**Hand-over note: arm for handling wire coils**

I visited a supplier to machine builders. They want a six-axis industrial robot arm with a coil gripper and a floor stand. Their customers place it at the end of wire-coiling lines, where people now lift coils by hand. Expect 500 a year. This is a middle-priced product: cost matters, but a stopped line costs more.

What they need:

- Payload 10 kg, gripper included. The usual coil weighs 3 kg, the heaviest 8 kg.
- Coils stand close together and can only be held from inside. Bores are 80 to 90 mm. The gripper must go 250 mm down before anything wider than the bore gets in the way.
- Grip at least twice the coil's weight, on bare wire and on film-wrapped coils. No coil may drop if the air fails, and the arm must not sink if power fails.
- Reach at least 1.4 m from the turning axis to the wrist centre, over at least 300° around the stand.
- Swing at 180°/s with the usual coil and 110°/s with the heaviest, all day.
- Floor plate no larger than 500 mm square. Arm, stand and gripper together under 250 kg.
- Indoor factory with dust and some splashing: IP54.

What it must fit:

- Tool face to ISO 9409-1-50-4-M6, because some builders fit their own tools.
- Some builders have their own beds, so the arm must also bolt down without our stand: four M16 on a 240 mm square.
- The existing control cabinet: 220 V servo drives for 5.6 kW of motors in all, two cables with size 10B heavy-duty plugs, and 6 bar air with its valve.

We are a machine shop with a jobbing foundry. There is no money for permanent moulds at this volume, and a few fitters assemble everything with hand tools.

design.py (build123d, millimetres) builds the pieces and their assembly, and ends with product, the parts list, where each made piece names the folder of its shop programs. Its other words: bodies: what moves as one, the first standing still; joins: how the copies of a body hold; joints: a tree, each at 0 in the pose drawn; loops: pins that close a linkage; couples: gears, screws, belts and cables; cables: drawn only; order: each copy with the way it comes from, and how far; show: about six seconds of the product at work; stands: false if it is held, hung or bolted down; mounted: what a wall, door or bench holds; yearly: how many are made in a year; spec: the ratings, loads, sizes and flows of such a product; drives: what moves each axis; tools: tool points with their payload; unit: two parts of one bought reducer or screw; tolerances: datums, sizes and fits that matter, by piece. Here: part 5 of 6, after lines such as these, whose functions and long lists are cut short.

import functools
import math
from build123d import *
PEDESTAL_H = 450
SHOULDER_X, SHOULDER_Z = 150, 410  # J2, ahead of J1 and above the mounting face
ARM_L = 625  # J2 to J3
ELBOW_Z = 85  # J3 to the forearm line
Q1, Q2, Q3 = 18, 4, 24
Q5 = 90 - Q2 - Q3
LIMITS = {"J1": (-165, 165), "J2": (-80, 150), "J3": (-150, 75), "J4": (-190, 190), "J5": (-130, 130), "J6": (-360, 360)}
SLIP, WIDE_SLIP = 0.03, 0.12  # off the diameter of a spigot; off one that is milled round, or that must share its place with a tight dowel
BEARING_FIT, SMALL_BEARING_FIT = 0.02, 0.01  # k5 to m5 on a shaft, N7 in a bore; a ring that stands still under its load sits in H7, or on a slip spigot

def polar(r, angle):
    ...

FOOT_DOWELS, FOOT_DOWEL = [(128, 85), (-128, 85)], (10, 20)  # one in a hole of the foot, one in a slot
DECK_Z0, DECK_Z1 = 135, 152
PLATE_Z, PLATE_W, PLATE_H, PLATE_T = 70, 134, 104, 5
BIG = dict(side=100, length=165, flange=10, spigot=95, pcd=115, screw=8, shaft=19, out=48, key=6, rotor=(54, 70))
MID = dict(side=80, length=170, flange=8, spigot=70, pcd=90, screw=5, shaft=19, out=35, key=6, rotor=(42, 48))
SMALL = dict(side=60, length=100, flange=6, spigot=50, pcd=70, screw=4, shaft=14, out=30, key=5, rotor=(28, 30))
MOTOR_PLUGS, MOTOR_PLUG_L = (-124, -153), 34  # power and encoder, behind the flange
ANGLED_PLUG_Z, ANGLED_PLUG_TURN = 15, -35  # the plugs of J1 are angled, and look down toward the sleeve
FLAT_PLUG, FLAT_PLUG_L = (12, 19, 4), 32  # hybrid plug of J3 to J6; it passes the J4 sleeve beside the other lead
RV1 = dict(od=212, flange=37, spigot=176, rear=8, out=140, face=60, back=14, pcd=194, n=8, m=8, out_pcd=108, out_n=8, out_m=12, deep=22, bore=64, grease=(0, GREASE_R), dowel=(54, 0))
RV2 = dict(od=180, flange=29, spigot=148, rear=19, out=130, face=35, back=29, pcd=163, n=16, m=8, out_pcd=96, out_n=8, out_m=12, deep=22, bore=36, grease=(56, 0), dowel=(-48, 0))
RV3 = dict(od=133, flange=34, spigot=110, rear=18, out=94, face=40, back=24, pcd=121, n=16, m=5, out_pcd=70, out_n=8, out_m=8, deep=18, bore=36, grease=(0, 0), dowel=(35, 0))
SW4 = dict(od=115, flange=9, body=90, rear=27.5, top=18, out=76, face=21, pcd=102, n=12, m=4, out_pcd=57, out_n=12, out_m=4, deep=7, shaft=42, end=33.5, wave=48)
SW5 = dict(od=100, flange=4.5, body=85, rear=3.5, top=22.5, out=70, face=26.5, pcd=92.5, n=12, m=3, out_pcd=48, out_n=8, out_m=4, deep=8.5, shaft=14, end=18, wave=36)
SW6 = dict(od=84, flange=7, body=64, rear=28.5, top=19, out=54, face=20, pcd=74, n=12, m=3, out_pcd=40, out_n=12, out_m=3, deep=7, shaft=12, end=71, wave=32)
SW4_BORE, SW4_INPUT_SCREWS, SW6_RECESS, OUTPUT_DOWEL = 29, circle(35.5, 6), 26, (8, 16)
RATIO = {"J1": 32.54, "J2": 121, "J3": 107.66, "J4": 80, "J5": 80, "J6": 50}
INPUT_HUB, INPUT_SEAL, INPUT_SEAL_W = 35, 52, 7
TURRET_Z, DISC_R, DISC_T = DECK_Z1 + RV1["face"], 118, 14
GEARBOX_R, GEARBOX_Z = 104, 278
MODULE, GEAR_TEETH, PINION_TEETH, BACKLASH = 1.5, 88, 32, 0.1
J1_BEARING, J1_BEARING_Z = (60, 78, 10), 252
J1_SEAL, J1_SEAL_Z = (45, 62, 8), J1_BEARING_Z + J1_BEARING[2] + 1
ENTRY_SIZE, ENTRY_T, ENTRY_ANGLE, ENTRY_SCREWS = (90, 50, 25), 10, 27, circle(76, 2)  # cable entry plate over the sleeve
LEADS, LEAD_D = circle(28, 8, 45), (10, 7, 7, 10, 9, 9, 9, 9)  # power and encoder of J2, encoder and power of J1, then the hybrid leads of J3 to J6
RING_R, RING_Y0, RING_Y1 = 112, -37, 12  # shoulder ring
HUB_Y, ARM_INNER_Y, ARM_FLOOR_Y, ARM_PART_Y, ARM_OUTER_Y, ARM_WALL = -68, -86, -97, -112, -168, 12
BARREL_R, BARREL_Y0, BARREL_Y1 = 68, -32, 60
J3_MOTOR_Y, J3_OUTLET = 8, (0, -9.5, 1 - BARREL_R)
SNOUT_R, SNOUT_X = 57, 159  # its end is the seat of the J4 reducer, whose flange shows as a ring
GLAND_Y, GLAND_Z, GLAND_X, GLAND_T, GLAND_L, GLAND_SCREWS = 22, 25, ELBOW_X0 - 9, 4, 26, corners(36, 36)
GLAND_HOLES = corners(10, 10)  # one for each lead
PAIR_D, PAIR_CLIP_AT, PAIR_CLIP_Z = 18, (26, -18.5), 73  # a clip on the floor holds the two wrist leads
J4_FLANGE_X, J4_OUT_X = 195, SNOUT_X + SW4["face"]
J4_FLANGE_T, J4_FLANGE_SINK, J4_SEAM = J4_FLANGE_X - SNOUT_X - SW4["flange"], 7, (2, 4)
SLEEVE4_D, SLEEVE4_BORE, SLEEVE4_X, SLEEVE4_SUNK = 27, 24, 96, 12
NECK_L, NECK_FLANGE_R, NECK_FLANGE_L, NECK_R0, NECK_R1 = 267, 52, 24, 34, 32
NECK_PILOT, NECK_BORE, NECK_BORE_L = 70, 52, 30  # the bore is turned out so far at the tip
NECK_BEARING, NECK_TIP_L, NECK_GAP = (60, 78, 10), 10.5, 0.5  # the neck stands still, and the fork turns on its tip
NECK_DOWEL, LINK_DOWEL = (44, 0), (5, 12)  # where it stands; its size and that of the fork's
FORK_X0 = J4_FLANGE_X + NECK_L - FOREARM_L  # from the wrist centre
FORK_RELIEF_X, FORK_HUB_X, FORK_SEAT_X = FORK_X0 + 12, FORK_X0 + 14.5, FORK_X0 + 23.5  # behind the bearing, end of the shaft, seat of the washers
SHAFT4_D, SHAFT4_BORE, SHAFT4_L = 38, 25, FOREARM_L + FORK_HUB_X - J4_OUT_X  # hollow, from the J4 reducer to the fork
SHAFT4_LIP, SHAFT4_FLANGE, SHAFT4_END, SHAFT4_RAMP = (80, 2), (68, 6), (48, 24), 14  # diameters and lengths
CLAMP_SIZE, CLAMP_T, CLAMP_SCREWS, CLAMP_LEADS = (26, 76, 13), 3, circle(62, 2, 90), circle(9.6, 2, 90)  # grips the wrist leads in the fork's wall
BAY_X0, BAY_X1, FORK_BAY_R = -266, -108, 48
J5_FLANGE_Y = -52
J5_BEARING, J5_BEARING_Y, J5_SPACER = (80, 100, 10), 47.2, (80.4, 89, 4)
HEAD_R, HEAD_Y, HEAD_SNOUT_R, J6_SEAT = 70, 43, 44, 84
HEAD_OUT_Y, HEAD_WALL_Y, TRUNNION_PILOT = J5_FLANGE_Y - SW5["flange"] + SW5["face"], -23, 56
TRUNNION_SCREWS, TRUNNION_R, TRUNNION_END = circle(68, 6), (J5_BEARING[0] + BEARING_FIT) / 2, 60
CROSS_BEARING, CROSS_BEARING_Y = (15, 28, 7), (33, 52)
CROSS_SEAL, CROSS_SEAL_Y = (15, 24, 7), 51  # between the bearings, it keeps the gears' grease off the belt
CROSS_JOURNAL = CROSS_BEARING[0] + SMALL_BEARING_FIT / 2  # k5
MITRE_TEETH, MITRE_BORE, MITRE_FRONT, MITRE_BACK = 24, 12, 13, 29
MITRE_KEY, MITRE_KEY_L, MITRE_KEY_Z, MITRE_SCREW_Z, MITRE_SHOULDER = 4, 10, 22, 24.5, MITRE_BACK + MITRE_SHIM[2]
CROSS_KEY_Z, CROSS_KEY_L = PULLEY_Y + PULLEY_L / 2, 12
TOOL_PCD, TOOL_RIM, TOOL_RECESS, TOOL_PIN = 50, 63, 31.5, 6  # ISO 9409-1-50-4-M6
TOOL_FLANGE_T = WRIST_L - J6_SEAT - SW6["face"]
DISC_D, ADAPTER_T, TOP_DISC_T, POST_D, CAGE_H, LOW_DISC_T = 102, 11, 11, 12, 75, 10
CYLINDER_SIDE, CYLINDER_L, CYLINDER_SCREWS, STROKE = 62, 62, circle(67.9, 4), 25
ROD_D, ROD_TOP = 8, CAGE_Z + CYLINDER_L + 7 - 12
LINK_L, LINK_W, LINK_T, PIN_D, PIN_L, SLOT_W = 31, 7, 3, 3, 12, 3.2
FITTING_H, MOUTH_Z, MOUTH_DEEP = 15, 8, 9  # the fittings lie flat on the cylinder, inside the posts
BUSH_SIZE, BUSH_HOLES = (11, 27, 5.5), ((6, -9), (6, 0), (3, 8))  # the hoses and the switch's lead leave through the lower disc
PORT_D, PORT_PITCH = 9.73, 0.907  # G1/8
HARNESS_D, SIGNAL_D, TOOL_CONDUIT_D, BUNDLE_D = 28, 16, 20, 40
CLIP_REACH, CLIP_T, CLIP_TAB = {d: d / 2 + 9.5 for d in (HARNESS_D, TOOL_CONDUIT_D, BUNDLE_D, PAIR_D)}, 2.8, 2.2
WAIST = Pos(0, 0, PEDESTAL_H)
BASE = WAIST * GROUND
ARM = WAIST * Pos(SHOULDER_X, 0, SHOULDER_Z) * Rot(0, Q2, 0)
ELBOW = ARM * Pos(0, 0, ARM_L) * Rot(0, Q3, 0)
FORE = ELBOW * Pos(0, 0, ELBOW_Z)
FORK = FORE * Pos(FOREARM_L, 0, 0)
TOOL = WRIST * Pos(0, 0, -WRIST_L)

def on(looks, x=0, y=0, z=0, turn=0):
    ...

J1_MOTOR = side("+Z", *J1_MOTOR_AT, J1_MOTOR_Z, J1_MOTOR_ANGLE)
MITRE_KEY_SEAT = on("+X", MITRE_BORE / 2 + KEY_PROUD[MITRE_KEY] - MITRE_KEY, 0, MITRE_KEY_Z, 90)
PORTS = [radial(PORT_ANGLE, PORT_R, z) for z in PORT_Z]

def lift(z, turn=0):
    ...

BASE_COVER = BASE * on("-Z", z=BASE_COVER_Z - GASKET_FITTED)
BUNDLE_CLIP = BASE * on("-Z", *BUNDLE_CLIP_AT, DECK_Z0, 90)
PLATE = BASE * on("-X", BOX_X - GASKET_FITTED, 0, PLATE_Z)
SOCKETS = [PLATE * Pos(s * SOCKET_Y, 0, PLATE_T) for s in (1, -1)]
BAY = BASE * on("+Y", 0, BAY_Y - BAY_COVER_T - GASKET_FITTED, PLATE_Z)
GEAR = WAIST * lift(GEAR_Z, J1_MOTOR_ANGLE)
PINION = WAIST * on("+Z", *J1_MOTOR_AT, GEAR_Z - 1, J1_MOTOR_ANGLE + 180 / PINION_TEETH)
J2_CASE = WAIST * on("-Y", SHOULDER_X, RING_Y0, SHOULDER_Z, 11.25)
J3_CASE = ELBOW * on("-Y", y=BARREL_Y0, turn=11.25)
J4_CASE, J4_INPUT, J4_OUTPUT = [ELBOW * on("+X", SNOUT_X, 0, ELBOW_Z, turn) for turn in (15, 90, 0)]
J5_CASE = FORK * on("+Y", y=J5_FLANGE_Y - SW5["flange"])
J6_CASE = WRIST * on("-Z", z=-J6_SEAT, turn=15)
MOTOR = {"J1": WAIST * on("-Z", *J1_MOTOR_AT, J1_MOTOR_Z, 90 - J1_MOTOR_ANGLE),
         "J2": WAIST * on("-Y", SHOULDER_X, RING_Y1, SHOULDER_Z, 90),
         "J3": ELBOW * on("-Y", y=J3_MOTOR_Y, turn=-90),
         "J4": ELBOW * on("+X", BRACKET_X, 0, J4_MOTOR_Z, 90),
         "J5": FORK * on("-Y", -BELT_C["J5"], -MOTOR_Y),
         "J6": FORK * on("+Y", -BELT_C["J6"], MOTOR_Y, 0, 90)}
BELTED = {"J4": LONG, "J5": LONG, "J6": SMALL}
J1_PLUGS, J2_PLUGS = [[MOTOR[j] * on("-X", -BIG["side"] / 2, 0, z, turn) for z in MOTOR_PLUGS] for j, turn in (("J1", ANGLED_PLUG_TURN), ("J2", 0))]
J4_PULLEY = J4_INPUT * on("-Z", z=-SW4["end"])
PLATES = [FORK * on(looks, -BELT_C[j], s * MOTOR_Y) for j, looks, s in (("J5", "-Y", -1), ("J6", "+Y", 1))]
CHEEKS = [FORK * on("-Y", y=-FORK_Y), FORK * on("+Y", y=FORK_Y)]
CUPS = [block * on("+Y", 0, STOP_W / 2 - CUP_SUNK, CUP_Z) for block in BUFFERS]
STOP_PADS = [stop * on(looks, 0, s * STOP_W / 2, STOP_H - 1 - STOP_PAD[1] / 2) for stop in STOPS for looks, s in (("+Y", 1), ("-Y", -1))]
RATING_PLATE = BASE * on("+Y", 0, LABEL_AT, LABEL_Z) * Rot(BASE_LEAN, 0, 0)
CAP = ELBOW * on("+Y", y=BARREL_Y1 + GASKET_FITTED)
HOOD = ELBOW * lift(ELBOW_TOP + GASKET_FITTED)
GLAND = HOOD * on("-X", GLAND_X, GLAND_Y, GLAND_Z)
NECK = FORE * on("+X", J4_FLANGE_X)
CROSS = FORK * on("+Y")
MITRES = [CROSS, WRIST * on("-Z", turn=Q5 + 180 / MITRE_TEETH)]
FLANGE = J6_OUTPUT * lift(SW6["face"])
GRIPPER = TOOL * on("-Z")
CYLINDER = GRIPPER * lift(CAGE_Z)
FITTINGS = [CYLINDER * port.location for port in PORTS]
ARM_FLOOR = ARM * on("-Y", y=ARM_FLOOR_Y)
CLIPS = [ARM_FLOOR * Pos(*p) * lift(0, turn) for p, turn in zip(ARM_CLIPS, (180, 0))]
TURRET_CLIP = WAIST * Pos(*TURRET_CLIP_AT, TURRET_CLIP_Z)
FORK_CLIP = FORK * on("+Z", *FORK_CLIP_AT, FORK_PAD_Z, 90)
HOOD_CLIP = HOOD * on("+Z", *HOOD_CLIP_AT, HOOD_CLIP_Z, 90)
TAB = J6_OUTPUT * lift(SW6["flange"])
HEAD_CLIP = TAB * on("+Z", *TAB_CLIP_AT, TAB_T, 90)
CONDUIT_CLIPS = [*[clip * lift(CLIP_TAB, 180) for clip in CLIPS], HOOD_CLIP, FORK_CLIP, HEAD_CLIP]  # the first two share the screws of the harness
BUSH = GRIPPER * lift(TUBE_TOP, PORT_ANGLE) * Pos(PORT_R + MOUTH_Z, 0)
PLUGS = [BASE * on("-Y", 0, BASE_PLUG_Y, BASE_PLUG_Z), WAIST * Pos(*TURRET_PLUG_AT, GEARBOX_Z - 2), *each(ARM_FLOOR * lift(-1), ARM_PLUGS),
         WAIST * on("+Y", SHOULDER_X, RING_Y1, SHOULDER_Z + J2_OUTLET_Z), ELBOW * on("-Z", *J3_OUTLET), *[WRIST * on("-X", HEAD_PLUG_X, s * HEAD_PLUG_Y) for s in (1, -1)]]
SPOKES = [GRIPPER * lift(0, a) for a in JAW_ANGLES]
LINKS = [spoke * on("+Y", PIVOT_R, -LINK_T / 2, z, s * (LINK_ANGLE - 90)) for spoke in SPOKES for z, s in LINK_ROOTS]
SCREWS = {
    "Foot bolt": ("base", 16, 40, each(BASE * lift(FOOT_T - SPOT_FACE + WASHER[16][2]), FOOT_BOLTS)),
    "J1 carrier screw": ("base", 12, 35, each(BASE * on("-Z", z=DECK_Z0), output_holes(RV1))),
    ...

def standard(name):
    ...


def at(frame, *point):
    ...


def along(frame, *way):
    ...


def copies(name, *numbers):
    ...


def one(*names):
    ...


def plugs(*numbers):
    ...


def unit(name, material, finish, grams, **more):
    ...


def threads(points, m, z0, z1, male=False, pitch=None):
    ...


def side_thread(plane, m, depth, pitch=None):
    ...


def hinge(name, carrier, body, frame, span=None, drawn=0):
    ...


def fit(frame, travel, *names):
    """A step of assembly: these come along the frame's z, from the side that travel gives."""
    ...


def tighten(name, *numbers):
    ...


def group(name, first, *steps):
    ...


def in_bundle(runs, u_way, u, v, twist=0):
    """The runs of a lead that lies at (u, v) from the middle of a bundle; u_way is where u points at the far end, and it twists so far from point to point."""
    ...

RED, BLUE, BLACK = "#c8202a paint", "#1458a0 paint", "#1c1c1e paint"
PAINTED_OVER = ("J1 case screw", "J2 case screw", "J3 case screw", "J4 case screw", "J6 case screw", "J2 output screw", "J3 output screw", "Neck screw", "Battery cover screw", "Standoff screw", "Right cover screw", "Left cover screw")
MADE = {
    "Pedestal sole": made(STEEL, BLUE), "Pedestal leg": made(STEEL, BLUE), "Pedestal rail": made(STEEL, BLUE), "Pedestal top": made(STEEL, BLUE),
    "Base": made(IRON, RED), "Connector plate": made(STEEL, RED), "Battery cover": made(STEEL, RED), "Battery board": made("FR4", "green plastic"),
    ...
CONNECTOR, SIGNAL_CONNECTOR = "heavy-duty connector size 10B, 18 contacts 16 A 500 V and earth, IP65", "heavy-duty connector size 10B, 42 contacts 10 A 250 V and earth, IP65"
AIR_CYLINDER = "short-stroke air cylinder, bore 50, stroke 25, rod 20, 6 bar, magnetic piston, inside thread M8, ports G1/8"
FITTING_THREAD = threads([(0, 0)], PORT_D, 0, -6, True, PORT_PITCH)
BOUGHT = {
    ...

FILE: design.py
    "Conduit gland": unit("split flanged gland for 28 mm corrugated conduit, with a split sealing insert for four leads of 9 mm, IP66", "PA6", "black plastic", 20),
    "Throat plug": unit("blanking plug 62, nbr", "rubber", "black rubber", 15),
    "Supply socket": unit(CONNECTOR, "aluminium", "#9a9da0 paint", 170), "Supply plug": unit(CONNECTOR, "aluminium", "#9a9da0 paint", 260),
    "Signal socket": unit(SIGNAL_CONNECTOR, "aluminium", "#9a9da0 paint", 170), "Signal plug": unit(SIGNAL_CONNECTOR, "aluminium", "#9a9da0 paint", 240),
    "Cell holder": unit("clip holder for one AA cell, with leads", "PP", "black plastic", 7), "Encoder cell": unit("lithium thionyl chloride cell ER14505, 3.6 V 2.4 Ah, not rechargeable", "steel", "#6a3fa0 plastic", 18),
    "Gripper cylinder": unit(AIR_CYLINDER, "aluminium", "aluminium", 360, threads=[t for port in PORTS for t in side_thread(port, PORT_D, 8, PORT_PITCH)]),
    "Piston": unit(AIR_CYLINDER, "stainless steel", "stainless steel", 170, threads=threads([(0, 0)], ROD_D, CYLINDER_L + 7, CYLINDER_L - 7)),
    "Air fitting": unit("push-in pneumatic double banjo G1/8, low, swivelling, 6 mm and 4 mm tube, 10 bar", "brass", "nickel", 22, threads=FITTING_THREAD),
    "Check valve": unit("pilot-operated pneumatic check valve G1/8, low banjo, swivelling, 6 mm tube, 4 mm pilot, 10 bar", "brass", "nickel", 24, threads=FITTING_THREAD),
    "Cylinder switch": unit("magnetic cylinder switch for a 4 mm round groove, two switching points, 24 V PNP, with clamp screw and lead", "PA6", "black plastic", 3),
    **{name: dict(bought=f"ISO7089 M{m}") for name, m in (("Foot washer", 16), ("J2 washer", 12), ("J3 washer", 8), ("Earth washer", 5), ("Fork washer", 5), ("Washer", 4))},
    "Rod nut": dict(bought="ISO4035 M8"), "Standoff": dict(bought="STANDOFF M3x8"),
    **{name: dict(bought="ISO2338 {}x{}".format(*size)) for name, size in
       (("Foot dowel", FOOT_DOWEL), ("Output dowel", OUTPUT_DOWEL), ("Neck dowel", LINK_DOWEL), ("Fork dowel", LINK_DOWEL), ("Tool dowel", (TOOL_PIN, 14)), ("Link pin", (PIN_D, PIN_L)))},
    **{name: dict(bought=f"{standard(name)} M{m}x{length}", finish=RED if name in PAINTED_OVER else "blackened steel") for name, (body, m, length, seats) in SCREWS.items()},
}

EIGHT = range(1, 9)
BODIES = {
    "base": [],
    "turret": one("Turret", "J1 reducer case", "J1 O-ring", "Gear bearing outer ring", "Gear bearing balls", "Sleeve seal", "J2 reducer case", "J2 O-ring", "Input seal", "Cable entry plate", "J1 motor O-ring")
    + copies("Large servo motor", 1, 2) + copies("Angled motor plug", 1, 2) + copies("Motor plug", 1, 2) + copies("Stop block", 1) + copies("Stop pad", 1, 2) + copies("Harness clip", 3)
    + copies("Buffer block", 1, 2) + copies("Crush cup", 1, 2) + copies("Cup pad", 1, 2) + plugs(2, 5),
    "J1 gear": one("J1 reducer input", "Centre gear", "Gear bearing inner ring"),
    "J1 rotor": one("Large rotor", "J1 pinion"),
    "J2 rotor": ["Large rotor-2", "J2 reducer input-1"],
    "upper arm": one("Upper arm", "J2 reducer carrier", "J3 reducer carrier") + copies("Stop block", 2) + copies("Stop pad", 3, 4) + plugs(3, 4) + copies("Harness clip", 1, 2)
    + copies("Conduit clip", 1, 2) + copies("Output dowel", 2, 3) + copies("Grease way O-ring", 2, 3) + copies("J2 washer", *EIGHT) + copies("J3 washer", *EIGHT),
    "elbow": one("Elbow housing", "J3 reducer case", "J3 O-ring", "Medium servo motor", "Elbow cap", "J4 motor bracket", "Wrist servo motor", "J4 belt", "J4 reducer case", "Elbow hood", "Conduit gland")
    + one("Medium motor plug", "Wrist motor plug", "Cap gasket", "Hood gasket", "Lead clip", "J4 flange", "Neck dowel", "Forearm neck", "Neck bearing inner ring")
    + ["Input seal-2", "Conduit clip-3"] + plugs(6) + copies("Bracket shim", 1, 2),
    "J3 rotor": one("Medium rotor", "J3 reducer input"),
    "J4 rotor": one("Wrist rotor", "Pulley"),
    "J4 input": one("J4 wave generator", "J4 pulley"),
    "forearm": one("J4 reducer output", "J4 shaft", "J4 cable sleeve", "Fork dowel", "Wrist fork", "Neck bearing outer ring", "Neck bearing balls", "Lead clamp", "Throat plug", "J5 belt", "J6 belt", "J5 reducer case")
    + one("Trunnion bearing outer ring", "Trunnion bearing balls", "Small servo motor", "Small motor plug") + ["Conduit clip-4", "Wrist servo motor-2", "Wrist motor plug-2"]
    + copies("Motor plate", 1, 2) + copies("Cover gasket", 1, 2) + copies("Fork cover", 1, 2) + copies("Washer", *EIGHT) + copies("Fork washer", *EIGHT),
    "J5 rotor": ["Wrist rotor-2", "Pulley-2"],
    "J6 rotor": ["Small rotor-1", "Pulley-3"],
    "J5 input": ["J5 wave generator-1", "Pulley-4"],
    "head": one("Wrist head", "J5 reducer output", "Trunnion", "Trunnion spacer", "Trunnion bearing inner ring", "J6 reducer case", "Conduit bracket", "J5 O-ring", "J6 O-ring", "Trunnion O-ring", "Cross seal")
    + ["Conduit clip-5"] + plugs(7, 8) + copies("Cross bearing outer ring", 1, 2),
    "cross shaft": one("Cross shaft", "Bearing spacer", "Pulley key", "Mitre gear", "Gear key", "Gear shim") + ["Pulley-5"] + copies("Cross bearing inner ring", 1, 2),
    "J6 input": ["J6 wave generator-1", "Mitre gear-2", "Gear key-2", "Gear shim-2"],
    "tool": one("J6 reducer output", "Tool flange", "Tool adapter", "Top disc", "Gripper cylinder", "Air fitting", "Check valve", "Cylinder switch", "Hose bush", "Lower disc", "Perforated tube", "Link hub")
    + copies("Tool dowel", 1, 2) + copies("Cage post", *range(1, 7)) + copies("Link pin", *[6 * k + n for k in range(3) for n in (1, 3)]),
    "rod": one("Piston", "Pull rod", "Spider") + copies("Rod nut", 1, 2) + copies("Link pin", 5, 11, 17),
    **{f"link {n}": copies("Link", n) for n in range(1, 10)},
    **{f"jaw {k + 1}": copies("Jaw", k + 1) + copies("Link pin", 6 * k + 2, 6 * k + 4, 6 * k + 6) for k in range(3)},
}
for name, (body, *rest) in SCREWS.items():
    BODIES[body] += copies(name)

# The J4 belt lies round the wrist leads: these are unplugged and unclamped under the fork covers and drawn back through the sleeve, one plug at a time, to change it.
ORDER = [
    {"put": ["Pedestal sole-1"]}, fit(BASE, 30, copies("Pedestal leg", 1, 2, 3, 4)), fit(BASE, 100, copies("Pedestal rail", 1, 2, 3, 4)), fit(BASE, 30, "Pedestal top-1"), fit(BASE, 20, copies("Foot dowel", 1, 2)),
    group("centre gear", ["Centre gear-1"], fit(WAIST, 20, one("Gear bearing inner ring", "Gear bearing balls", "Gear bearing outer ring"))),
    group("J1 reducer", one("J1 reducer case", "J1 reducer carrier", "J1 reducer input"), fit(WAIST, 30, "J1 O-ring-1"), fit(WAIST, 20, "@centre gear"), tighten("Centre gear screw")),
    *[group(f"stop {k + 1}", copies("Stop block", k + 1), *[fit(STOP_PADS[n], 10, copies("Stop pad", n + 1)) for n in (2 * k, 2 * k + 1)]) for k in range(2)],
    *[group(f"buffer {k + 1}", copies("Buffer block", k + 1), fit(cup, 10, copies("Crush cup", k + 1)), fit(cup, 10, copies("Cup pad", k + 1))) for k, cup in enumerate(CUPS)],
    group("turret", ["Turret-1"], fit(WAIST, -80, "Sleeve seal-1"), fit(WAIST, -80, "@J1 reducer"), tighten("J1 case screw"), fit(WAIST, -40, "@stop 1"), tighten("J1 stop screw")),
    group("waist", ["Base-1"], fit(WAIST, 100, "Stop pin-1"), fit(RATING_PLATE, 10, "Rating plate-1"), fit(WAIST, 60, one("Deck O-ring", "Grease way O-ring", "Output dowel")), fit(WAIST, 70, "@turret"), tighten("J1 carrier screw"), fit(WAIST, -300, "J1 cable sleeve-1"),
          fit(WAIST, -20, "Earth washer-1"), tighten("Base earth screw"), fit(BUNDLE_CLIP, 20, "Bundle clip-1"), tighten("Bundle clip screw"),
          fit(BASE_COVER, 20, "Base gasket-1"), fit(BASE_COVER, 20, "Base cover-1"), tighten("Base cover screw")),
    fit(BASE, 30, "@waist"), fit(BASE, 20, copies("Foot washer", 1, 2, 3, 4)), tighten("Foot bolt"),
    group("J1 drive", one("Large servo motor", "Large rotor") + copies("Angled motor plug", 1, 2), fit(WAIST, -60, "J1 pinion-1"), tighten("Pinion set screw")),
    fit(WAIST, 20, "Cable entry plate-1"), tighten("Entry plate screw"), fit(WAIST, 20, "J1 motor O-ring-1"), fit(WAIST, 70, "@J1 drive"), tighten("J1 motor screw"),
    fit(WAIST, 20, "Harness clip-3"), tighten("Turret clip screw"),
    fit(J2_CASE, -30, "Input seal-1"),
    group("J2 reducer", one("J2 reducer case", "J2 reducer carrier", "J2 reducer input"), fit(J2_CASE, -70, "J2 O-ring-1")),
    fit(J2_CASE, 70, "@J2 reducer"), tighten("J2 case screw"), fit(J2_CASE, -70, "Large servo motor-2", "Large rotor-2", copies("Motor plug", 1, 2)), tighten("J2 motor screw"),
    fit(J2_CASE, 40, "@buffer 1"), fit(J2_CASE, 40, "@buffer 2"), tighten("J2 stop screw"),
    group("upper arm", ["Upper arm-1"], fit(J2_CASE, -20, copies("Grease way O-ring", 2, 3), copies("Output dowel", 2, 3)), fit(J2_CASE, -30, "@stop 2"), tighten("J3 stop screw")),
    fit(J2_CASE, 60, "@upper arm"), fit(J2_CASE, 20, copies("J2 washer", *EIGHT)), tighten("J2 output screw"),
    group("J3 reducer", one("J3 reducer case", "J3 reducer carrier", "J3 reducer input"), fit(J3_CASE, -60, "J3 O-ring-1")),
    group("J4 reducer", one("J4 reducer case", "J4 reducer output", "J4 wave generator"), fit(J4_PULLEY, 20, "J4 pulley-1"), tighten("J4 pulley screw"),
          group("J4 shaft", ["J4 shaft-1"], fit(NECK, -20, "J4 cable sleeve-1"), fit(NECK, 20, "Fork dowel-1")), fit(NECK, 100, "@J4 shaft"), tighten("J4 output screw")),
    group("J4 drive", one("Wrist servo motor", "Wrist rotor", "Wrist motor plug"), fit(MOTOR["J4"], 40, "J4 motor bracket-1"), tighten("J4 motor screw"),
          fit(MOTOR["J4"], 30, "Pulley-1"), tighten("J4 motor pulley set screw")),
    group("elbow", ["Elbow housing-1"], fit(J3_CASE, -80, "Input seal-2"), fit(J3_CASE, 80, "@J3 reducer"), tighten("J3 case screw"),
          fit(J3_CASE, -110, one("Medium servo motor", "Medium rotor", "Medium motor plug")), tighten("J3 motor screw"),
          fit(J4_CASE, 90, "@J4 reducer"), fit(J4_CASE, 320, "J4 flange-1"), tighten("J4 case screw"), fit(HOOD, 70, "Lead clip-1"), tighten("Lead clip screw"),
          fit(HOOD, 10, copies("Bracket shim", 1, 2)), fit(HOOD, 50, "@J4 drive"), tighten("Bracket screw, thread lock"), {"put": ["J4 belt-1"], "in_place": "threaded"}),
    fit(J3_CASE, -60, "@elbow"), fit(J3_CASE, 20, copies("J3 washer", *EIGHT)), tighten("J3 output screw"),
    fit(NECK, 20, "Neck dowel-1"), fit(NECK, 300, "Forearm neck-1"), tighten("Neck screw"),
    group("fork", ["Wrist fork-1"], fit(NECK, -20, one("Neck bearing inner ring", "Neck bearing balls", "Neck bearing outer ring"))),
    fit(NECK, 30, "@fork"), fit(NECK, 20, copies("Fork washer", *EIGHT)), tighten("Fork screw"), fit(NECK, 30, "Lead clamp-1"), tighten("Lead clamp screw"), fit(NECK, 30, "Throat plug-1"),
    group("head", ["Wrist head-1"], fit(CROSS, -20, "J5 O-ring-1"), fit(CROSS, 10, "Trunnion O-ring-1")),
    fit(NECK, 140, "@head"), fit(CROSS, -50, one("J5 reducer case", "J5 reducer output", "J5 wave generator")), tighten("J5 case screw"), fit(CROSS, 110, copies("J5 output screw")),
    group("J6 reducer", one("J6 reducer case", "J6 reducer output", "J6 wave generator"), fit(J6_CASE, -80, "J6 O-ring-1"), fit(J6_CASE, -30, "Gear shim-2"), fit(MITRES[1] * MITRE_KEY_SEAT, 10, "Gear key-2"),
          fit(J6_CASE, -30, "Mitre gear-2"), tighten("J6 gear set screw")),
    fit(J6_CASE, 90, "@J6 reducer"), tighten("J6 case screw"), fit(TAB, 20, "Conduit bracket-1"), tighten("Conduit bracket screw"),
    group("cross shaft", ["Cross shaft-1"], fit(CROSS, 50, one("Cross bearing inner ring", "Cross bearing outer ring"))),
    group("trunnion", ["Trunnion-1"], fit(CROSS, -40, one("Trunnion bearing inner ring", "Trunnion bearing balls", "Trunnion bearing outer ring")), fit(CROSS, -40, "Trunnion spacer-1"),
          fit(CROSS, 20, "Cross seal-1"), fit(CROSS, -60, "@cross shaft"), fit(CROSS, 30, "Cross bearing inner ring-2", "Cross bearing outer ring-2"),
          fit(CROSS, -30, "Gear shim-1"), fit(CROSS * MITRE_KEY_SEAT, 10, "Gear key-1"), fit(CROSS, -30, "Mitre gear-1"), tighten("Cross gear set screw")),
    fit(CROSS, 70, "@trunnion"), tighten("Trunnion screw"), fit(CROSS, 30, "Bearing spacer-1"), fit(CROSS * on("+X"), 10, "Pulley key-1"),

    *[step for k, (j, size, n) in enumerate((("J5", "Wrist", 2), ("J6", "Small", 1))) for step in (
        group(j + " drive", [f"{size} {part}-{n}" for part in ("servo motor", "rotor", "motor plug")], fit(PLATES[k], 40, copies("Motor plate", k + 1)), tighten(j + " motor screw"),
              fit(PLATES[k], 30, copies("Pulley", k + 2)), tighten(j + " motor pulley set screw")),
        fit(PLATES[k], 130, f"@{j} drive"), fit(PLATES[k], 20, copies("Washer", *range(4 * k + 1, 4 * k + 5))), tighten(j + " plate screw"),
        fit(PLATES[k], 30, copies("Pulley", k + 4)), tighten(j + " pulley set screw"), {"put": [j + " belt-1"], "in_place": "threaded"})],
    *[step for k, name in enumerate(("Right", "Left")) for step in (fit(CHEEKS[k], 30, copies("Cover gasket", k + 1)), fit(CHEEKS[k], 30, copies("Fork cover", k + 1)), tighten(name + " cover screw"))],
    fit(CAP, 140, "Cap gasket-1"), fit(CAP, 140, "Elbow cap-1"), tighten("Cap screw"),
    fit(HOOD, 60, "Hood gasket-1"), fit(HOOD, 100, "Elbow hood-1"), tighten("Hood screw"), fit(GLAND, 20, "Conduit gland-1"), tighten("Gland screw"),
    *[fit(plug, 20, name) for k, plug in enumerate(PLUGS) for name in plugs(k + 1)],
    *[group(f"clips {n}", copies("Harness clip", n), fit(CONDUIT_CLIPS[n - 1] * on("-X"), 20, copies("Conduit clip", n))) for n in (1, 2)],
    {"put": ["@clips 1"], "path": [along(ARM, 0, -10, 0), along(ARM, 0, 0, -30), along(ARM, 0, -70, 0)]}, fit(ARM_FLOOR, 70, "@clips 2"), tighten("Harness clip screw"),
    fit(HOOD_CLIP, 20, "Conduit clip-3"), tighten("Hood clip screw"), fit(FORK_CLIP, 20, "Conduit clip-4"), tighten("Conduit clip screw"), fit(HEAD_CLIP, 20, "Conduit clip-5"), tighten("Head clip screw"),
    group("connector", ["Connector plate-1"], fit(PLATE, 30, one("Supply socket", "Supply plug")), fit(PLATE, 30, one("Signal socket", "Signal plug")), tighten("Socket screw"),
          fit(PLATE, -10, "Washer-9"), tighten("Earth screw")),
    fit(PLATE, 30, "Connector gasket-1"), fit(PLATE, 30, "@connector"), tighten("Connector plate screw"),
    group("battery", ["Battery cover-1"], fit(BAY, 15, copies("Standoff", 1, 2)), tighten("Standoff screw"), fit(BAY, 15, "Battery board-1"), tighten("Board screw"), fit(BAY, 15, "Cell holder-1"), tighten("Cell holder screw"), fit(BAY, 20, "Encoder cell-1")),
    fit(BAY, -20, "Battery gasket-1"), fit(BAY, -40, "@battery"), tighten("Battery cover screw"),
    fit(FLANGE, 20, "Tool flange-1"), tighten("J6 output screw"), group("adapter", ["Tool adapter-1"], fit(FLANGE, -20, "Tool dowel-1")), fit(FLANGE, 20, "@adapter"), tighten("Tool screw"),
    group("cylinder", one("Gripper cylinder", "Piston"), fit(FITTINGS[0], 15, "Air fitting-1"), fit(FITTINGS[1], 15, "Check valve-1"), fit(FLANGE, 60, "Cylinder switch-1")),
    group("rod", ["Pull rod-1"], fit(FLANGE, -25, "Rod nut-1")),
    group("tube", ["Lower disc-1"], fit(FLANGE, 20, "Perforated tube-1"), fit(FLANGE, 30, "Link hub-1"), *[tighten("Hub screw, thread lock", n) for n in (1, 2, 3)]),
    group("gripper", ["Top disc-1"], fit(FLANGE, -20, "Tool dowel-2"), fit(FLANGE, 20, "@cylinder"), tighten("Cylinder screw"), fit(FLANGE, 25, "@rod"), fit(FLANGE, 20, copies("Cage post", *range(1, 7))),
          fit(FLANGE, 350, "@tube"), tighten("Cage screw"), fit(FLANGE, 20, "Hose bush-1"), fit(FLANGE, 25, "Rod nut-2"), fit(FLANGE, 20, "Spider-1"),
          *[step for k, spoke in enumerate(SPOKES) for step in (
              fit(spoke * on("+X"), 20, copies("Link", 3 * k + 1, 3 * k + 2, 3 * k + 3)), fit(LINKS[3 * k], 13, copies("Link pin", 6 * k + 1, 6 * k + 3, 6 * k + 5)),
              fit(spoke * on("+X"), 20, copies("Jaw", k + 1)), fit(LINKS[3 * k], 13, copies("Link pin", 6 * k + 2, 6 * k + 4, 6 * k + 6)))]),
    fit(FLANGE, 20, "@gripper"), tighten("Gripper screw"),
]


def through(body, clip, d, sense, *offsets):
    """The run of a conduit through a clip."""
    return body, clip, *[(-CLIP_REACH[d], sense * y, d / 2 + CLIP_T, 0, sense, 0) for y in offsets or (0,)]


# The harness: from the sockets through a clip and round a slack loop in the base, up the J1 sleeve, then in its conduit through the upper arm to the hood.
# Between that clip and the entry plate 590 of torsion cable, rated at 360 degrees a metre, takes the turn of J1
BUNDLE = [("base", BASE, (-140, 4, PLATE_Z, 1, 0.1, 0), (-84, 24, 80), (-46, 64, 104)), through("base", BUNDLE_CLIP, BUNDLE_D, -1, -6, 6),
          ("base", BASE, (66, 46, 99, 11, -13, -11), (85, 3, 43, 2, -17, -12), (56, -67, 25, -17, -12, -1), (2, -74, 29, -19, 7, 5), (-28, -45, 49, -5, 15, 11),
           (-15, -6, 88, 12, 7, 14), (0, 0, DECK_Z0 - 8, 0, 0, 1))]
CONDUIT = [through("turret", TURRET_CLIP, HARNESS_D, -1, -20, 8),
           ("turret", WAIST, (9, -131, 310, 5, -18, -7), (49, -186, 293, 16, -11, -2), (98, -205, 296, 20, -3, 5), (161, -195, 331, 13, 8, 13)),
           ("upper arm", ARM, (37, -164, -37, 2, 14, 16), (22, -123, 19, -8, 7, 16)), through("upper arm", CLIPS[0], HARNESS_D, -1, -8, 8),
           ("upper arm", ARM, (9, -116, 200), (-12, -116, 420)), through("upper arm", CLIPS[1], HARNESS_D, 1, -8, 8),
           ("elbow", ELBOW, (-40, -131, 3, -17, -6, 12), (-122, -138, 23, -19, 3, -2), (-211, -80, 8, -12, 16, 2), (-240, -1, 51, 1, 13, 13), (-212, 37, 112, 14, 5, 16), (-137, 32, 155, 12, -4, 2)),
           ("elbow", GLAND, *[(0, 0, z, 0, 0, -1) for z in (GLAND_L, 10)])]
SOCKET_BACK = -14


def from_socket(k):
    """The way of the k-th of the eight leads that rise through the sleeve."""
    u, v = LEADS[k]
    runs = in_bundle(BUNDLE, along(BASE, 1, 0, 0), u, v)
    x, y, z = (PLATE.inverse() * Pos(*runs[0][2][:3])).position
    return [("base", SOCKETS[LEAD_D[k] < 9], (0.7 * x, 1.5 * y, SOCKET_BACK, 0, 0, -1)), *runs, ("turret", WAIST, *[(u, v, z, 0, 0, 1) for z in (GEARBOX_Z - 8, GEARBOX_Z + ENTRY_T)])]


def in_conduit(k):
    return from_socket(k + 4) + in_bundle(CONDUIT + [("elbow", GLAND, (0, 0, 0, 0, 0, -1))], along(GLAND, 1, 0, 0), *GLAND_HOLES[k], twist=2)


def to_plug(k):
    return "turret", J2_PLUGS[k], (0, 0, MOTOR_PLUG_L, 0, 0, -1)


def to_angled_plug(k):
    return "turret", J1_PLUGS[k], (MOTOR_PLUG_L, 0, ANGLED_PLUG_Z, -1, 0, 0)


def to_flat_plug(body, seat):
    return body, seat, (FLAT_PLUG[0] / 2, 0, FLAT_PLUG_L, 0, 0, -1)


def to_wrist(s):
    """Between the clip in the elbow and the clamp in the fork, 460 of robot cable, rated at 450 degrees in half a metre, takes the turn of J4."""
    side_by_side, stacked = [(x, s * PAIR_D / 4, ELBOW_Z, 1, 0, 0) for x in (PAIR_CLIP_AT[0] - 6, PAIR_CLIP_AT[0] + 6)], s * CLAMP_LEADS[0][1]
    return [("elbow", ELBOW, *side_by_side), ("forearm", FORE, (SLEEVE4_X + 20, s * PAIR_D / 4, 0, 1, 0, 0), (J4_FLANGE_X + 100, 0.7 * stacked, 0.7 * stacked, 1, 0, 0)), ("forearm", FORK, *[(x, 0, stacked, 1, 0, 0) for x in (FORK_X0, BAY_X0 - 6)])]


# The tool conduit lies loose on the floor for J1, sags beside the neck for J4 and bows out on the left for J5
TOOL_CONDUIT = [("base", WAIST, *[(x, y, TOOL_CONDUIT_D / 2 - PEDESTAL_H, *way) for x, y, *way in ((-760, -140, 0, -1, 0), (-720, -470), (-540, -500), (-420, -300, 1, 0.6, 0))], (-215, -235, -320), (-108, -200, -50)),
                ("turret", WAIST, (72, -236, 280)), ("upper arm", ARM, (-46, -150, -4)), through("upper arm", CONDUIT_CLIPS[0], TOOL_CONDUIT_D, 1),
                ("upper arm", ARM, (-20, -132, 200), (0, -142, 310), (16, -132, 430)), through("upper arm", CONDUIT_CLIPS[1], TOOL_CONDUIT_D, -1, -8, 8),
                ("elbow", ELBOW, (14, -141, 39, -10, -10, 14), (-60, -164, 84, -18, 2, 9), (-113, -124, 143, -2, 13, 15), (-75, -70, 203, 16, 9, 8)), through("elbow", HOOD_CLIP, TOOL_CONDUIT_D, -1), ("elbow", ELBOW, (150, -62, 176)),
                ("forearm", FORE, (220, -98, 52), (285, -128, 12), (355, -122, 2), (418, -80, 34), (474, -24, 72)), through("forearm", FORK_CLIP, TOOL_CONDUIT_D, -1),
                ("forearm", FORK, (-160, 22, 88), (-128, 96, 76), (-126, 160, 16), (-112, 168, -62), (-62, 116, -116)), through("head", HEAD_CLIP, TOOL_CONDUIT_D, -1, -24, 12)]
COIL_AT, COIL_R, COIL_PITCH, COIL_TURNS = (8, -82), 18, 16, 5


def in_coil(k):
    """Both hoses and the switch's lead leave the conduit as one retractile coil, which gives 480 for the turns of J6."""
    z = 7 + 6 * k
    turns = [(*Vector(COIL_AT) + Vector(polar(COIL_R, -90 * n)) + (0, 0, z + n * COIL_PITCH / 4), *polar(COIL_R, -90 * n - 90), COIL_PITCH / math.tau) for n in range(4 * COIL_TURNS + 1)]
    body, clip, mouth = through("head", HEAD_CLIP, TOOL_CONDUIT_D, -1, 12)
    return [(body, clip * Pos(0, 0, 5 * k - 5), mouth), ("head", GRIPPER, *turns), ("tool", BUSH * Pos(0, BUSH_HOLES[k][1]), (50, 42, 22), (31, 20, 44), (8, 4, 36), *[(0, 0, z, 0, 0, -1) for z in (LOW_DISC_T + 2, -2)])]


def into_mouth(fitting, mouth, sense=1):
    """A hose's way into a push-in mouth, or with sense -1 out of it."""
    hose, end, aside = mouth
    way = math.copysign(1, end)
    return "tool", fitting, *[(x, aside, MOUTH_Z, -way * sense, 0, 0) for x in (end, end - way * MOUTH_DEEP)[::sense]]


# The fitted seats of the reducers, the J1 gear bearing, the J4 shaft and the tool: a point on the wall of each
SEATS = {
    "Base": [(RV1["out"] / 2, 0, DECK_Z1 + 2)],
    "Turret": [(RV1["spigot"] / 2, 0, TURRET_Z + 4), (J1_BEARING[1] / 2, 0, J1_BEARING_Z + 5), (SHOULDER_X + RV2["spigot"] / 2, RING_Y0 + 4, SHOULDER_Z)],
    "Upper arm": [(RV2["out"] / 2, HUB_Y - 2, 0), (RV3["out"] / 2, HUB_Y - 2, ARM_L)],
    "Elbow housing": [(SNOUT_X - 4, SW4["body"] / 2, ELBOW_Z), (RV3["spigot"] / 2, BARREL_Y0 + 4, 0)],
    "J4 flange": [(SW4["body"] / 2, 0, 3)],
    "J4 shaft": [(SW4["out"] / 2, 0, -0.7)],
    "Wrist fork": [(FORK_HUB_X - 1, SHAFT4_END[0] / 2, 0), (SW5["body"] / 2, J5_FLANGE_Y + 3, 0)],
    "Wrist head": [(SW6["body"] / 2, 0, 4 - J6_SEAT), (SW5["out"] / 2, HEAD_OUT_Y - 2, 0)],
    "Tool flange": [(TOOL_RECESS / 2, 0, TOOL_FLANGE_T - 3)],
    "Tool adapter": [(TOOL_RECESS / 2, 0, ADAPTER_T - 2)],
}
# Where two seats must lie in line, the datums are the face and the pilot of the one, and the other has a position from them; the fork's pair is bored in one set-up, the others are clocked on a pick-up bore.
# The input gears of J2 and J3 have no bearing but their motor's, and the reducers ask that it runs true within 0.03; the wide pilot of the J2 motor is jig-ground for that.
# The trunnion's spigot, journal and both bearing seats are ground in one holding
DATUMS = {
    "Turret": [(SHOULDER_X + RING_R - 10, RING_Y0, SHOULDER_Z), SEATS["Turret"][-1], SEATS["Turret"][0]],
    "Elbow housing": [(RV3["pcd"] / 2, BARREL_Y0, 0), SEATS["Elbow housing"][-1]],
    "J4 flange": [(SW4["pcd"] / 2, 0, 0), SEATS["J4 flange"][-1]],
    "J4 shaft": [(SW4["out"] / 2 - 3, 0, 0), SEATS["J4 shaft"][-1]],
    "Forearm neck": [(0, NECK_FLANGE_R - 6, 0), ((NECK_PILOT - WIDE_SLIP) / 2, 0, -1.5)],
    "Wrist fork": [(SW5["body"] / 2 + 1, J5_FLANGE_Y, 6), SEATS["Wrist fork"][-1]],
    "Wrist head": [(SW5["out"] / 2 - 1.5, HEAD_OUT_Y, 0), SEATS["Wrist head"][-1]],
    "Trunnion": [(0, TRUNNION_R - 4, HEAD_Y), ((TRUNNION_PILOT - SLIP) / 2, 0, HEAD_Y - 3)],
}
J5_TRUE, FORK_TRUE, MOTOR_TRUE, J4_TRUE = 0.02, 0.04, 0.03, 0.06
# Other fitted faces: those seats, seal bores to DIN 3760, the J1 motor's pilot, which sets the gears' centres, journals, spigots and the rim of ISO 9409-1
FITS = {
    "Turret": [dict(at=[SHOULDER_X + BIG["spigot"] / 2, RING_Y1 - 2, SHOULDER_Z], size="H7", position=MOTOR_TRUE), dict(at=[SHOULDER_X + INPUT_SEAL / 2, RING_Y1 - 8, SHOULDER_Z], size="H8"),
               dict(at=[J1_SEAL[1] / 2, 0, J1_SEAL_Z + 4], size="H8"), dict(at=at(J1_MOTOR.location, BIG["spigot"] / 2, 0, -2), size="H7", position=0.08)],
    "Elbow housing": [dict(at=[MID["spigot"] / 2, J3_MOTOR_Y - 2, 0], size="H7", position=MOTOR_TRUE), dict(at=[INPUT_SEAL / 2, J3_MOTOR_Y - 7, 0], size="H8")],
    "J4 flange": [dict(at=[NECK_PILOT / 2, 0, J4_FLANGE_T - 2], size="H7", position=J4_TRUE)],
    "J4 shaft": [dict(at=[(SHAFT4_END[0] - SLIP) / 2, 0, SHAFT4_L - 2], size="js7", position=J4_TRUE)],
    "Forearm neck": [dict(at=[(NECK_BEARING[0] - SLIP) / 2, 0, NECK_L + 5], size="js6", position=J4_TRUE)],
    "Wrist fork": [dict(at=[J5_BEARING[1] / 2, J5_BEARING_Y + 5, 0], size="H7", position=FORK_TRUE), dict(at=[FORK_X0 + 5, (NECK_BEARING[1] - BEARING_FIT) / 2, 0], size="JS7")],
    "Wrist head": [dict(at=[TRUNNION_PILOT / 2, HEAD_Y - 4, 0], size="H7", position=J5_TRUE)],
    "Trunnion": [*[dict(at=[CROSS_BEARING[1] / 2, 0, y + 3], size="H7", position=J5_TRUE) for y in CROSS_BEARING_Y], dict(at=[TRUNNION_R, 0, J5_BEARING_Y + 5], size="js6", position=J5_TRUE),
                 dict(at=[(TRUNNION_PILOT - SLIP) / 2, 0, HEAD_Y - 3], size="js7"), dict(at=[CROSS_SEAL[1] / 2, 0, CROSS_SEAL_Y - 3], size="H8")],
    "Cross shaft": [dict(at=[0, d / 2, z], size=size) for d, z, size in
                    ((MITRE_BORE - SLIP, MITRE_KEY_Z, "js7"), (CROSS_JOURNAL, CROSS_BEARING_Y[0] + 3, "js5"), (SMALL["shaft"] - SLIP, CROSS_KEY_Z, "js7"))],
    "Tool flange": [dict(at=[0, TOOL_RIM / 2, 6], size="h8"), dict(at=[(SW6_RECESS - SLIP) / 2, 0, -1], size="js7")],
}

product = {
    "name": "Six-axis industrial robot arm, 10 kg, with coil gripper",
    "yearly": 500,
    "pieces": {**{name: {"folder": name.lower().replace(" ", "_"), **piece} for name, piece in MADE.items()}, **BOUGHT},
    "bodies": BODIES,
    "joins": [
        *[[f"Pedestal leg-{n}", other, "weld"] for n in (1, 2, 3, 4) for other in one("Pedestal sole", "Pedestal top") + copies("Pedestal rail", n, n % 4 + 1)],
        *[[f"Pedestal rail-{n}", "Pedestal top-1", "weld"] for n in (1, 2, 3, 4)],
        ["Perforated tube-1", "Lower disc-1", "weld"], ["Encoder cell-1", "Cell holder-1", "snap"], ["Throat plug-1", "Wrist fork-1", "snap"], ["Hose bush-1", "Lower disc-1", "snap"],
        *[[name, "Base-1", "glue"] for name in one("J1 cable sleeve", "Stop pin", "Rating plate")], ["J4 cable sleeve-1", "J4 shaft-1", "glue"],
        *[[f"Stop pad-{n}", f"Stop block-{(n + 1) // 2}", "glue"] for n in (1, 2, 3, 4)],
        *[[f"Crush cup-{n}", f"{other}-{n}", "glue"] for n in (1, 2) for other in ("Buffer block", "Cup pad")],
        *[[a + "-1", b + "-1", "press"] for a, b in (
            ("Sleeve seal", "Turret"), ("Input seal", "Turret"), ("Gear bearing inner ring", "Centre gear"), ("Output dowel", "Base"), ("Neck dowel", "J4 flange"),
            ("Fork dowel", "J4 shaft"), ("Neck bearing outer ring", "Wrist fork"), ("Trunnion bearing inner ring", "Trunnion"), ("Cross seal", "Trunnion"), ("Tool dowel", "Tool adapter"))],
        *[[f"Foot dowel-{n}", "Pedestal top-1", "press"] for n in (1, 2)], *[[f"Output dowel-{n}", "Upper arm-1", "press"] for n in (2, 3)],
        ["Tool dowel-2", "Top disc-1", "press"], ["Cylinder switch-1", "Gripper cylinder-1", "clamp"],
        ["Gear bearing outer ring-1", "Turret-1", "press"], ["Trunnion bearing outer ring-1", "Wrist fork-1", "press"],
        ["Input seal-2", "Elbow housing-1", "press"],
        *[[f"Cross bearing inner ring-{n}", "Cross shaft-1", "press"] for n in (1, 2)],
        *[[f"Link pin-{6 * k + n}", "Spider-1" if n == 5 else "Link hub-1" if n % 2 else f"Jaw-{k + 1}", "press"] for k in range(3) for n in range(1, 7)],
    ],
    # The ranges are the controller's, and the stops of J1 to J3 meet two or three degrees beyond them.
    # A hit at full speed and reach bends the pin of J1 or folds a cup of J2, which are then changed; the castings stay under two thirds of their yield.
    "joints": [
        hinge("J1", "base", "turret", WAIST, LIMITS["J1"], Q1),
        hinge("J2", "turret", "upper arm", ARM * on("+Y", y=RING_Y0), LIMITS["J2"], Q2),
        hinge("J3", "upper arm", "elbow", ELBOW * on("+Y", y=BARREL_Y0), LIMITS["J3"], Q3),
        hinge("J4", "elbow", "forearm", J4_OUTPUT, LIMITS["J4"]),
        hinge("J5", "forearm", "head", CROSS, LIMITS["J5"], Q5),
        hinge("J6", "head", "tool", J6_CASE, LIMITS["J6"]),
        dict(name="gripper", type="slide", on="tool", moves="rod", at=at(CYLINDER), axis=along(CYLINDER), range=[0, STROKE]),
        hinge("J1 gear", "turret", "J1 gear", GEAR), hinge("J1 rotor", "turret", "J1 rotor", PINION), hinge("J2 rotor", "turret", "J2 rotor", MOTOR["J2"] * on("-Z")),
        hinge("J3 rotor", "elbow", "J3 rotor", MOTOR["J3"] * on("-Z")), hinge("J4 input", "elbow", "J4 input", J4_CASE), hinge("J4 rotor", "elbow", "J4 rotor", MOTOR["J4"]),
        hinge("J5 input", "forearm", "J5 input", J5_CASE), hinge("J5 rotor", "forearm", "J5 rotor", MOTOR["J5"] * on("-Z")), hinge("J6 rotor", "forearm", "J6 rotor", MOTOR["J6"]),
        hinge("cross shaft", "head", "cross shaft", CROSS * lift(CROSS_BEARING_Y[0])), hinge("J6 input", "head", "J6 input", J6_CASE),
        *[joint for k in range(3) for joint in (
            hinge(f"link {3 * k + 1}", "tool", f"link {3 * k + 1}", LINKS[3 * k]), hinge(f"link {3 * k + 2}", "tool", f"link {3 * k + 2}", LINKS[3 * k + 1]),
            hinge(f"link {3 * k + 3}", "rod", f"link {3 * k + 3}", LINKS[3 * k + 2]), hinge(f"jaw {k + 1}", f"link {3 * k + 1}", f"jaw {k + 1}", LINKS[3 * k] * Pos(LINK_L, 0)))],
    ],
    "loops": [{"between": [f"link {3 * k + n + 1}", f"jaw {k + 1}"], "at": at(LINKS[3 * k + n], LINK_L, 0, 0), "axis": along(LINKS[3 * k])} for k in range(3) for n in (1, 2)],
    "couples": [
        {"follows": "J1 gear", "drive": "J1", "ratio": -RATIO["J1"], "between": one("J1 reducer input", "J1 reducer carrier"), "unit": True},
        {"follows": "J1 rotor", "drive": "J1 gear", "ratio": -GEAR_TEETH / PINION_TEETH, "between": one("J1 pinion", "Centre gear")},
        {"follows": "J2 rotor", "drive": "J2", "ratio": RATIO["J2"], "between": one("J2 reducer input", "J2 reducer carrier"), "unit": True},
        {"follows": "J3 rotor", "drive": "J3", "ratio": -RATIO["J3"], "between": one("J3 reducer input", "J3 reducer carrier"), "unit": True},
        *[{"follows": j + " input", "drive": j, "ratio": -RATIO[j], "between": one(j + " wave generator", j + " reducer output"), "unit": True} for j in BELTED],
        {"follows": "J4 rotor", "drive": "J4 input", "between": one("Pulley", "J4 pulley"), "belt": "J4 belt-1"},
        {"follows": "J5 rotor", "drive": "J5 input", "between": copies("Pulley", 2, 4), "belt": "J5 belt-1"},
        {"follows": "cross shaft", "drive": "J6 input", "ratio": -1, "between": copies("Mitre gear", 1, 2)},
        # This belt runs from the fork to a shaft in the head, so the J6 motor also turns one to one with J5; only its share from J6 is coupled
        {"follows": "J6 rotor", "drive": "cross shaft", "between": copies("Pulley", 3, 5), "belt": "J6 belt-1"},
    ],
    # Each rating is the motor's torque times the ratio and 0.8, or what the reducer bears if that is less; of the J4 motor's 1.27 N m, the seals and bearings of the hollow input take 0.5
    "drives": [
        {"joint": "J1", "by": one("Large servo motor", "Large rotor"), "rated": 405, "peak": 1200, "speed": 200, "brake": True},
        {"joint": "J2", "by": ["Large servo motor-2", "Large rotor-2"], "rated": 550, "peak": 1500, "speed": 200, "brake": True},
        {"joint": "J3", "by": one("Medium servo motor", "Medium rotor"), "rated": 245, "peak": 610, "speed": 200, "brake": True},
        {"joint": "J4", "by": one("Wrist servo motor", "Wrist rotor"), "rated": 61, "peak": 137, "speed": 370, "brake": True},
        {"joint": "J5", "by": ["Wrist servo motor-2", "Wrist rotor-2"], "rated": 43, "peak": 96, "speed": 370, "brake": True},
        {"joint": "J6", "by": one("Small servo motor", "Small rotor"), "rated": 16, "peak": 34, "speed": 600, "brake": True, "with": "J5"},
        {"joint": "gripper", "by": one("Gripper cylinder", "Piston"), "rated": 990, "peak": 990, "speed": 100},
    ],
    # The neck and the bearing on its tip take the forearm's bending, so that the J4 reducer sees under half of its 258 N m of tilt when J1 to J3 give their peak torque
    "tools": [{"on": "Tool flange-1", "at": at(TOOL), "payload_kg": 10}],
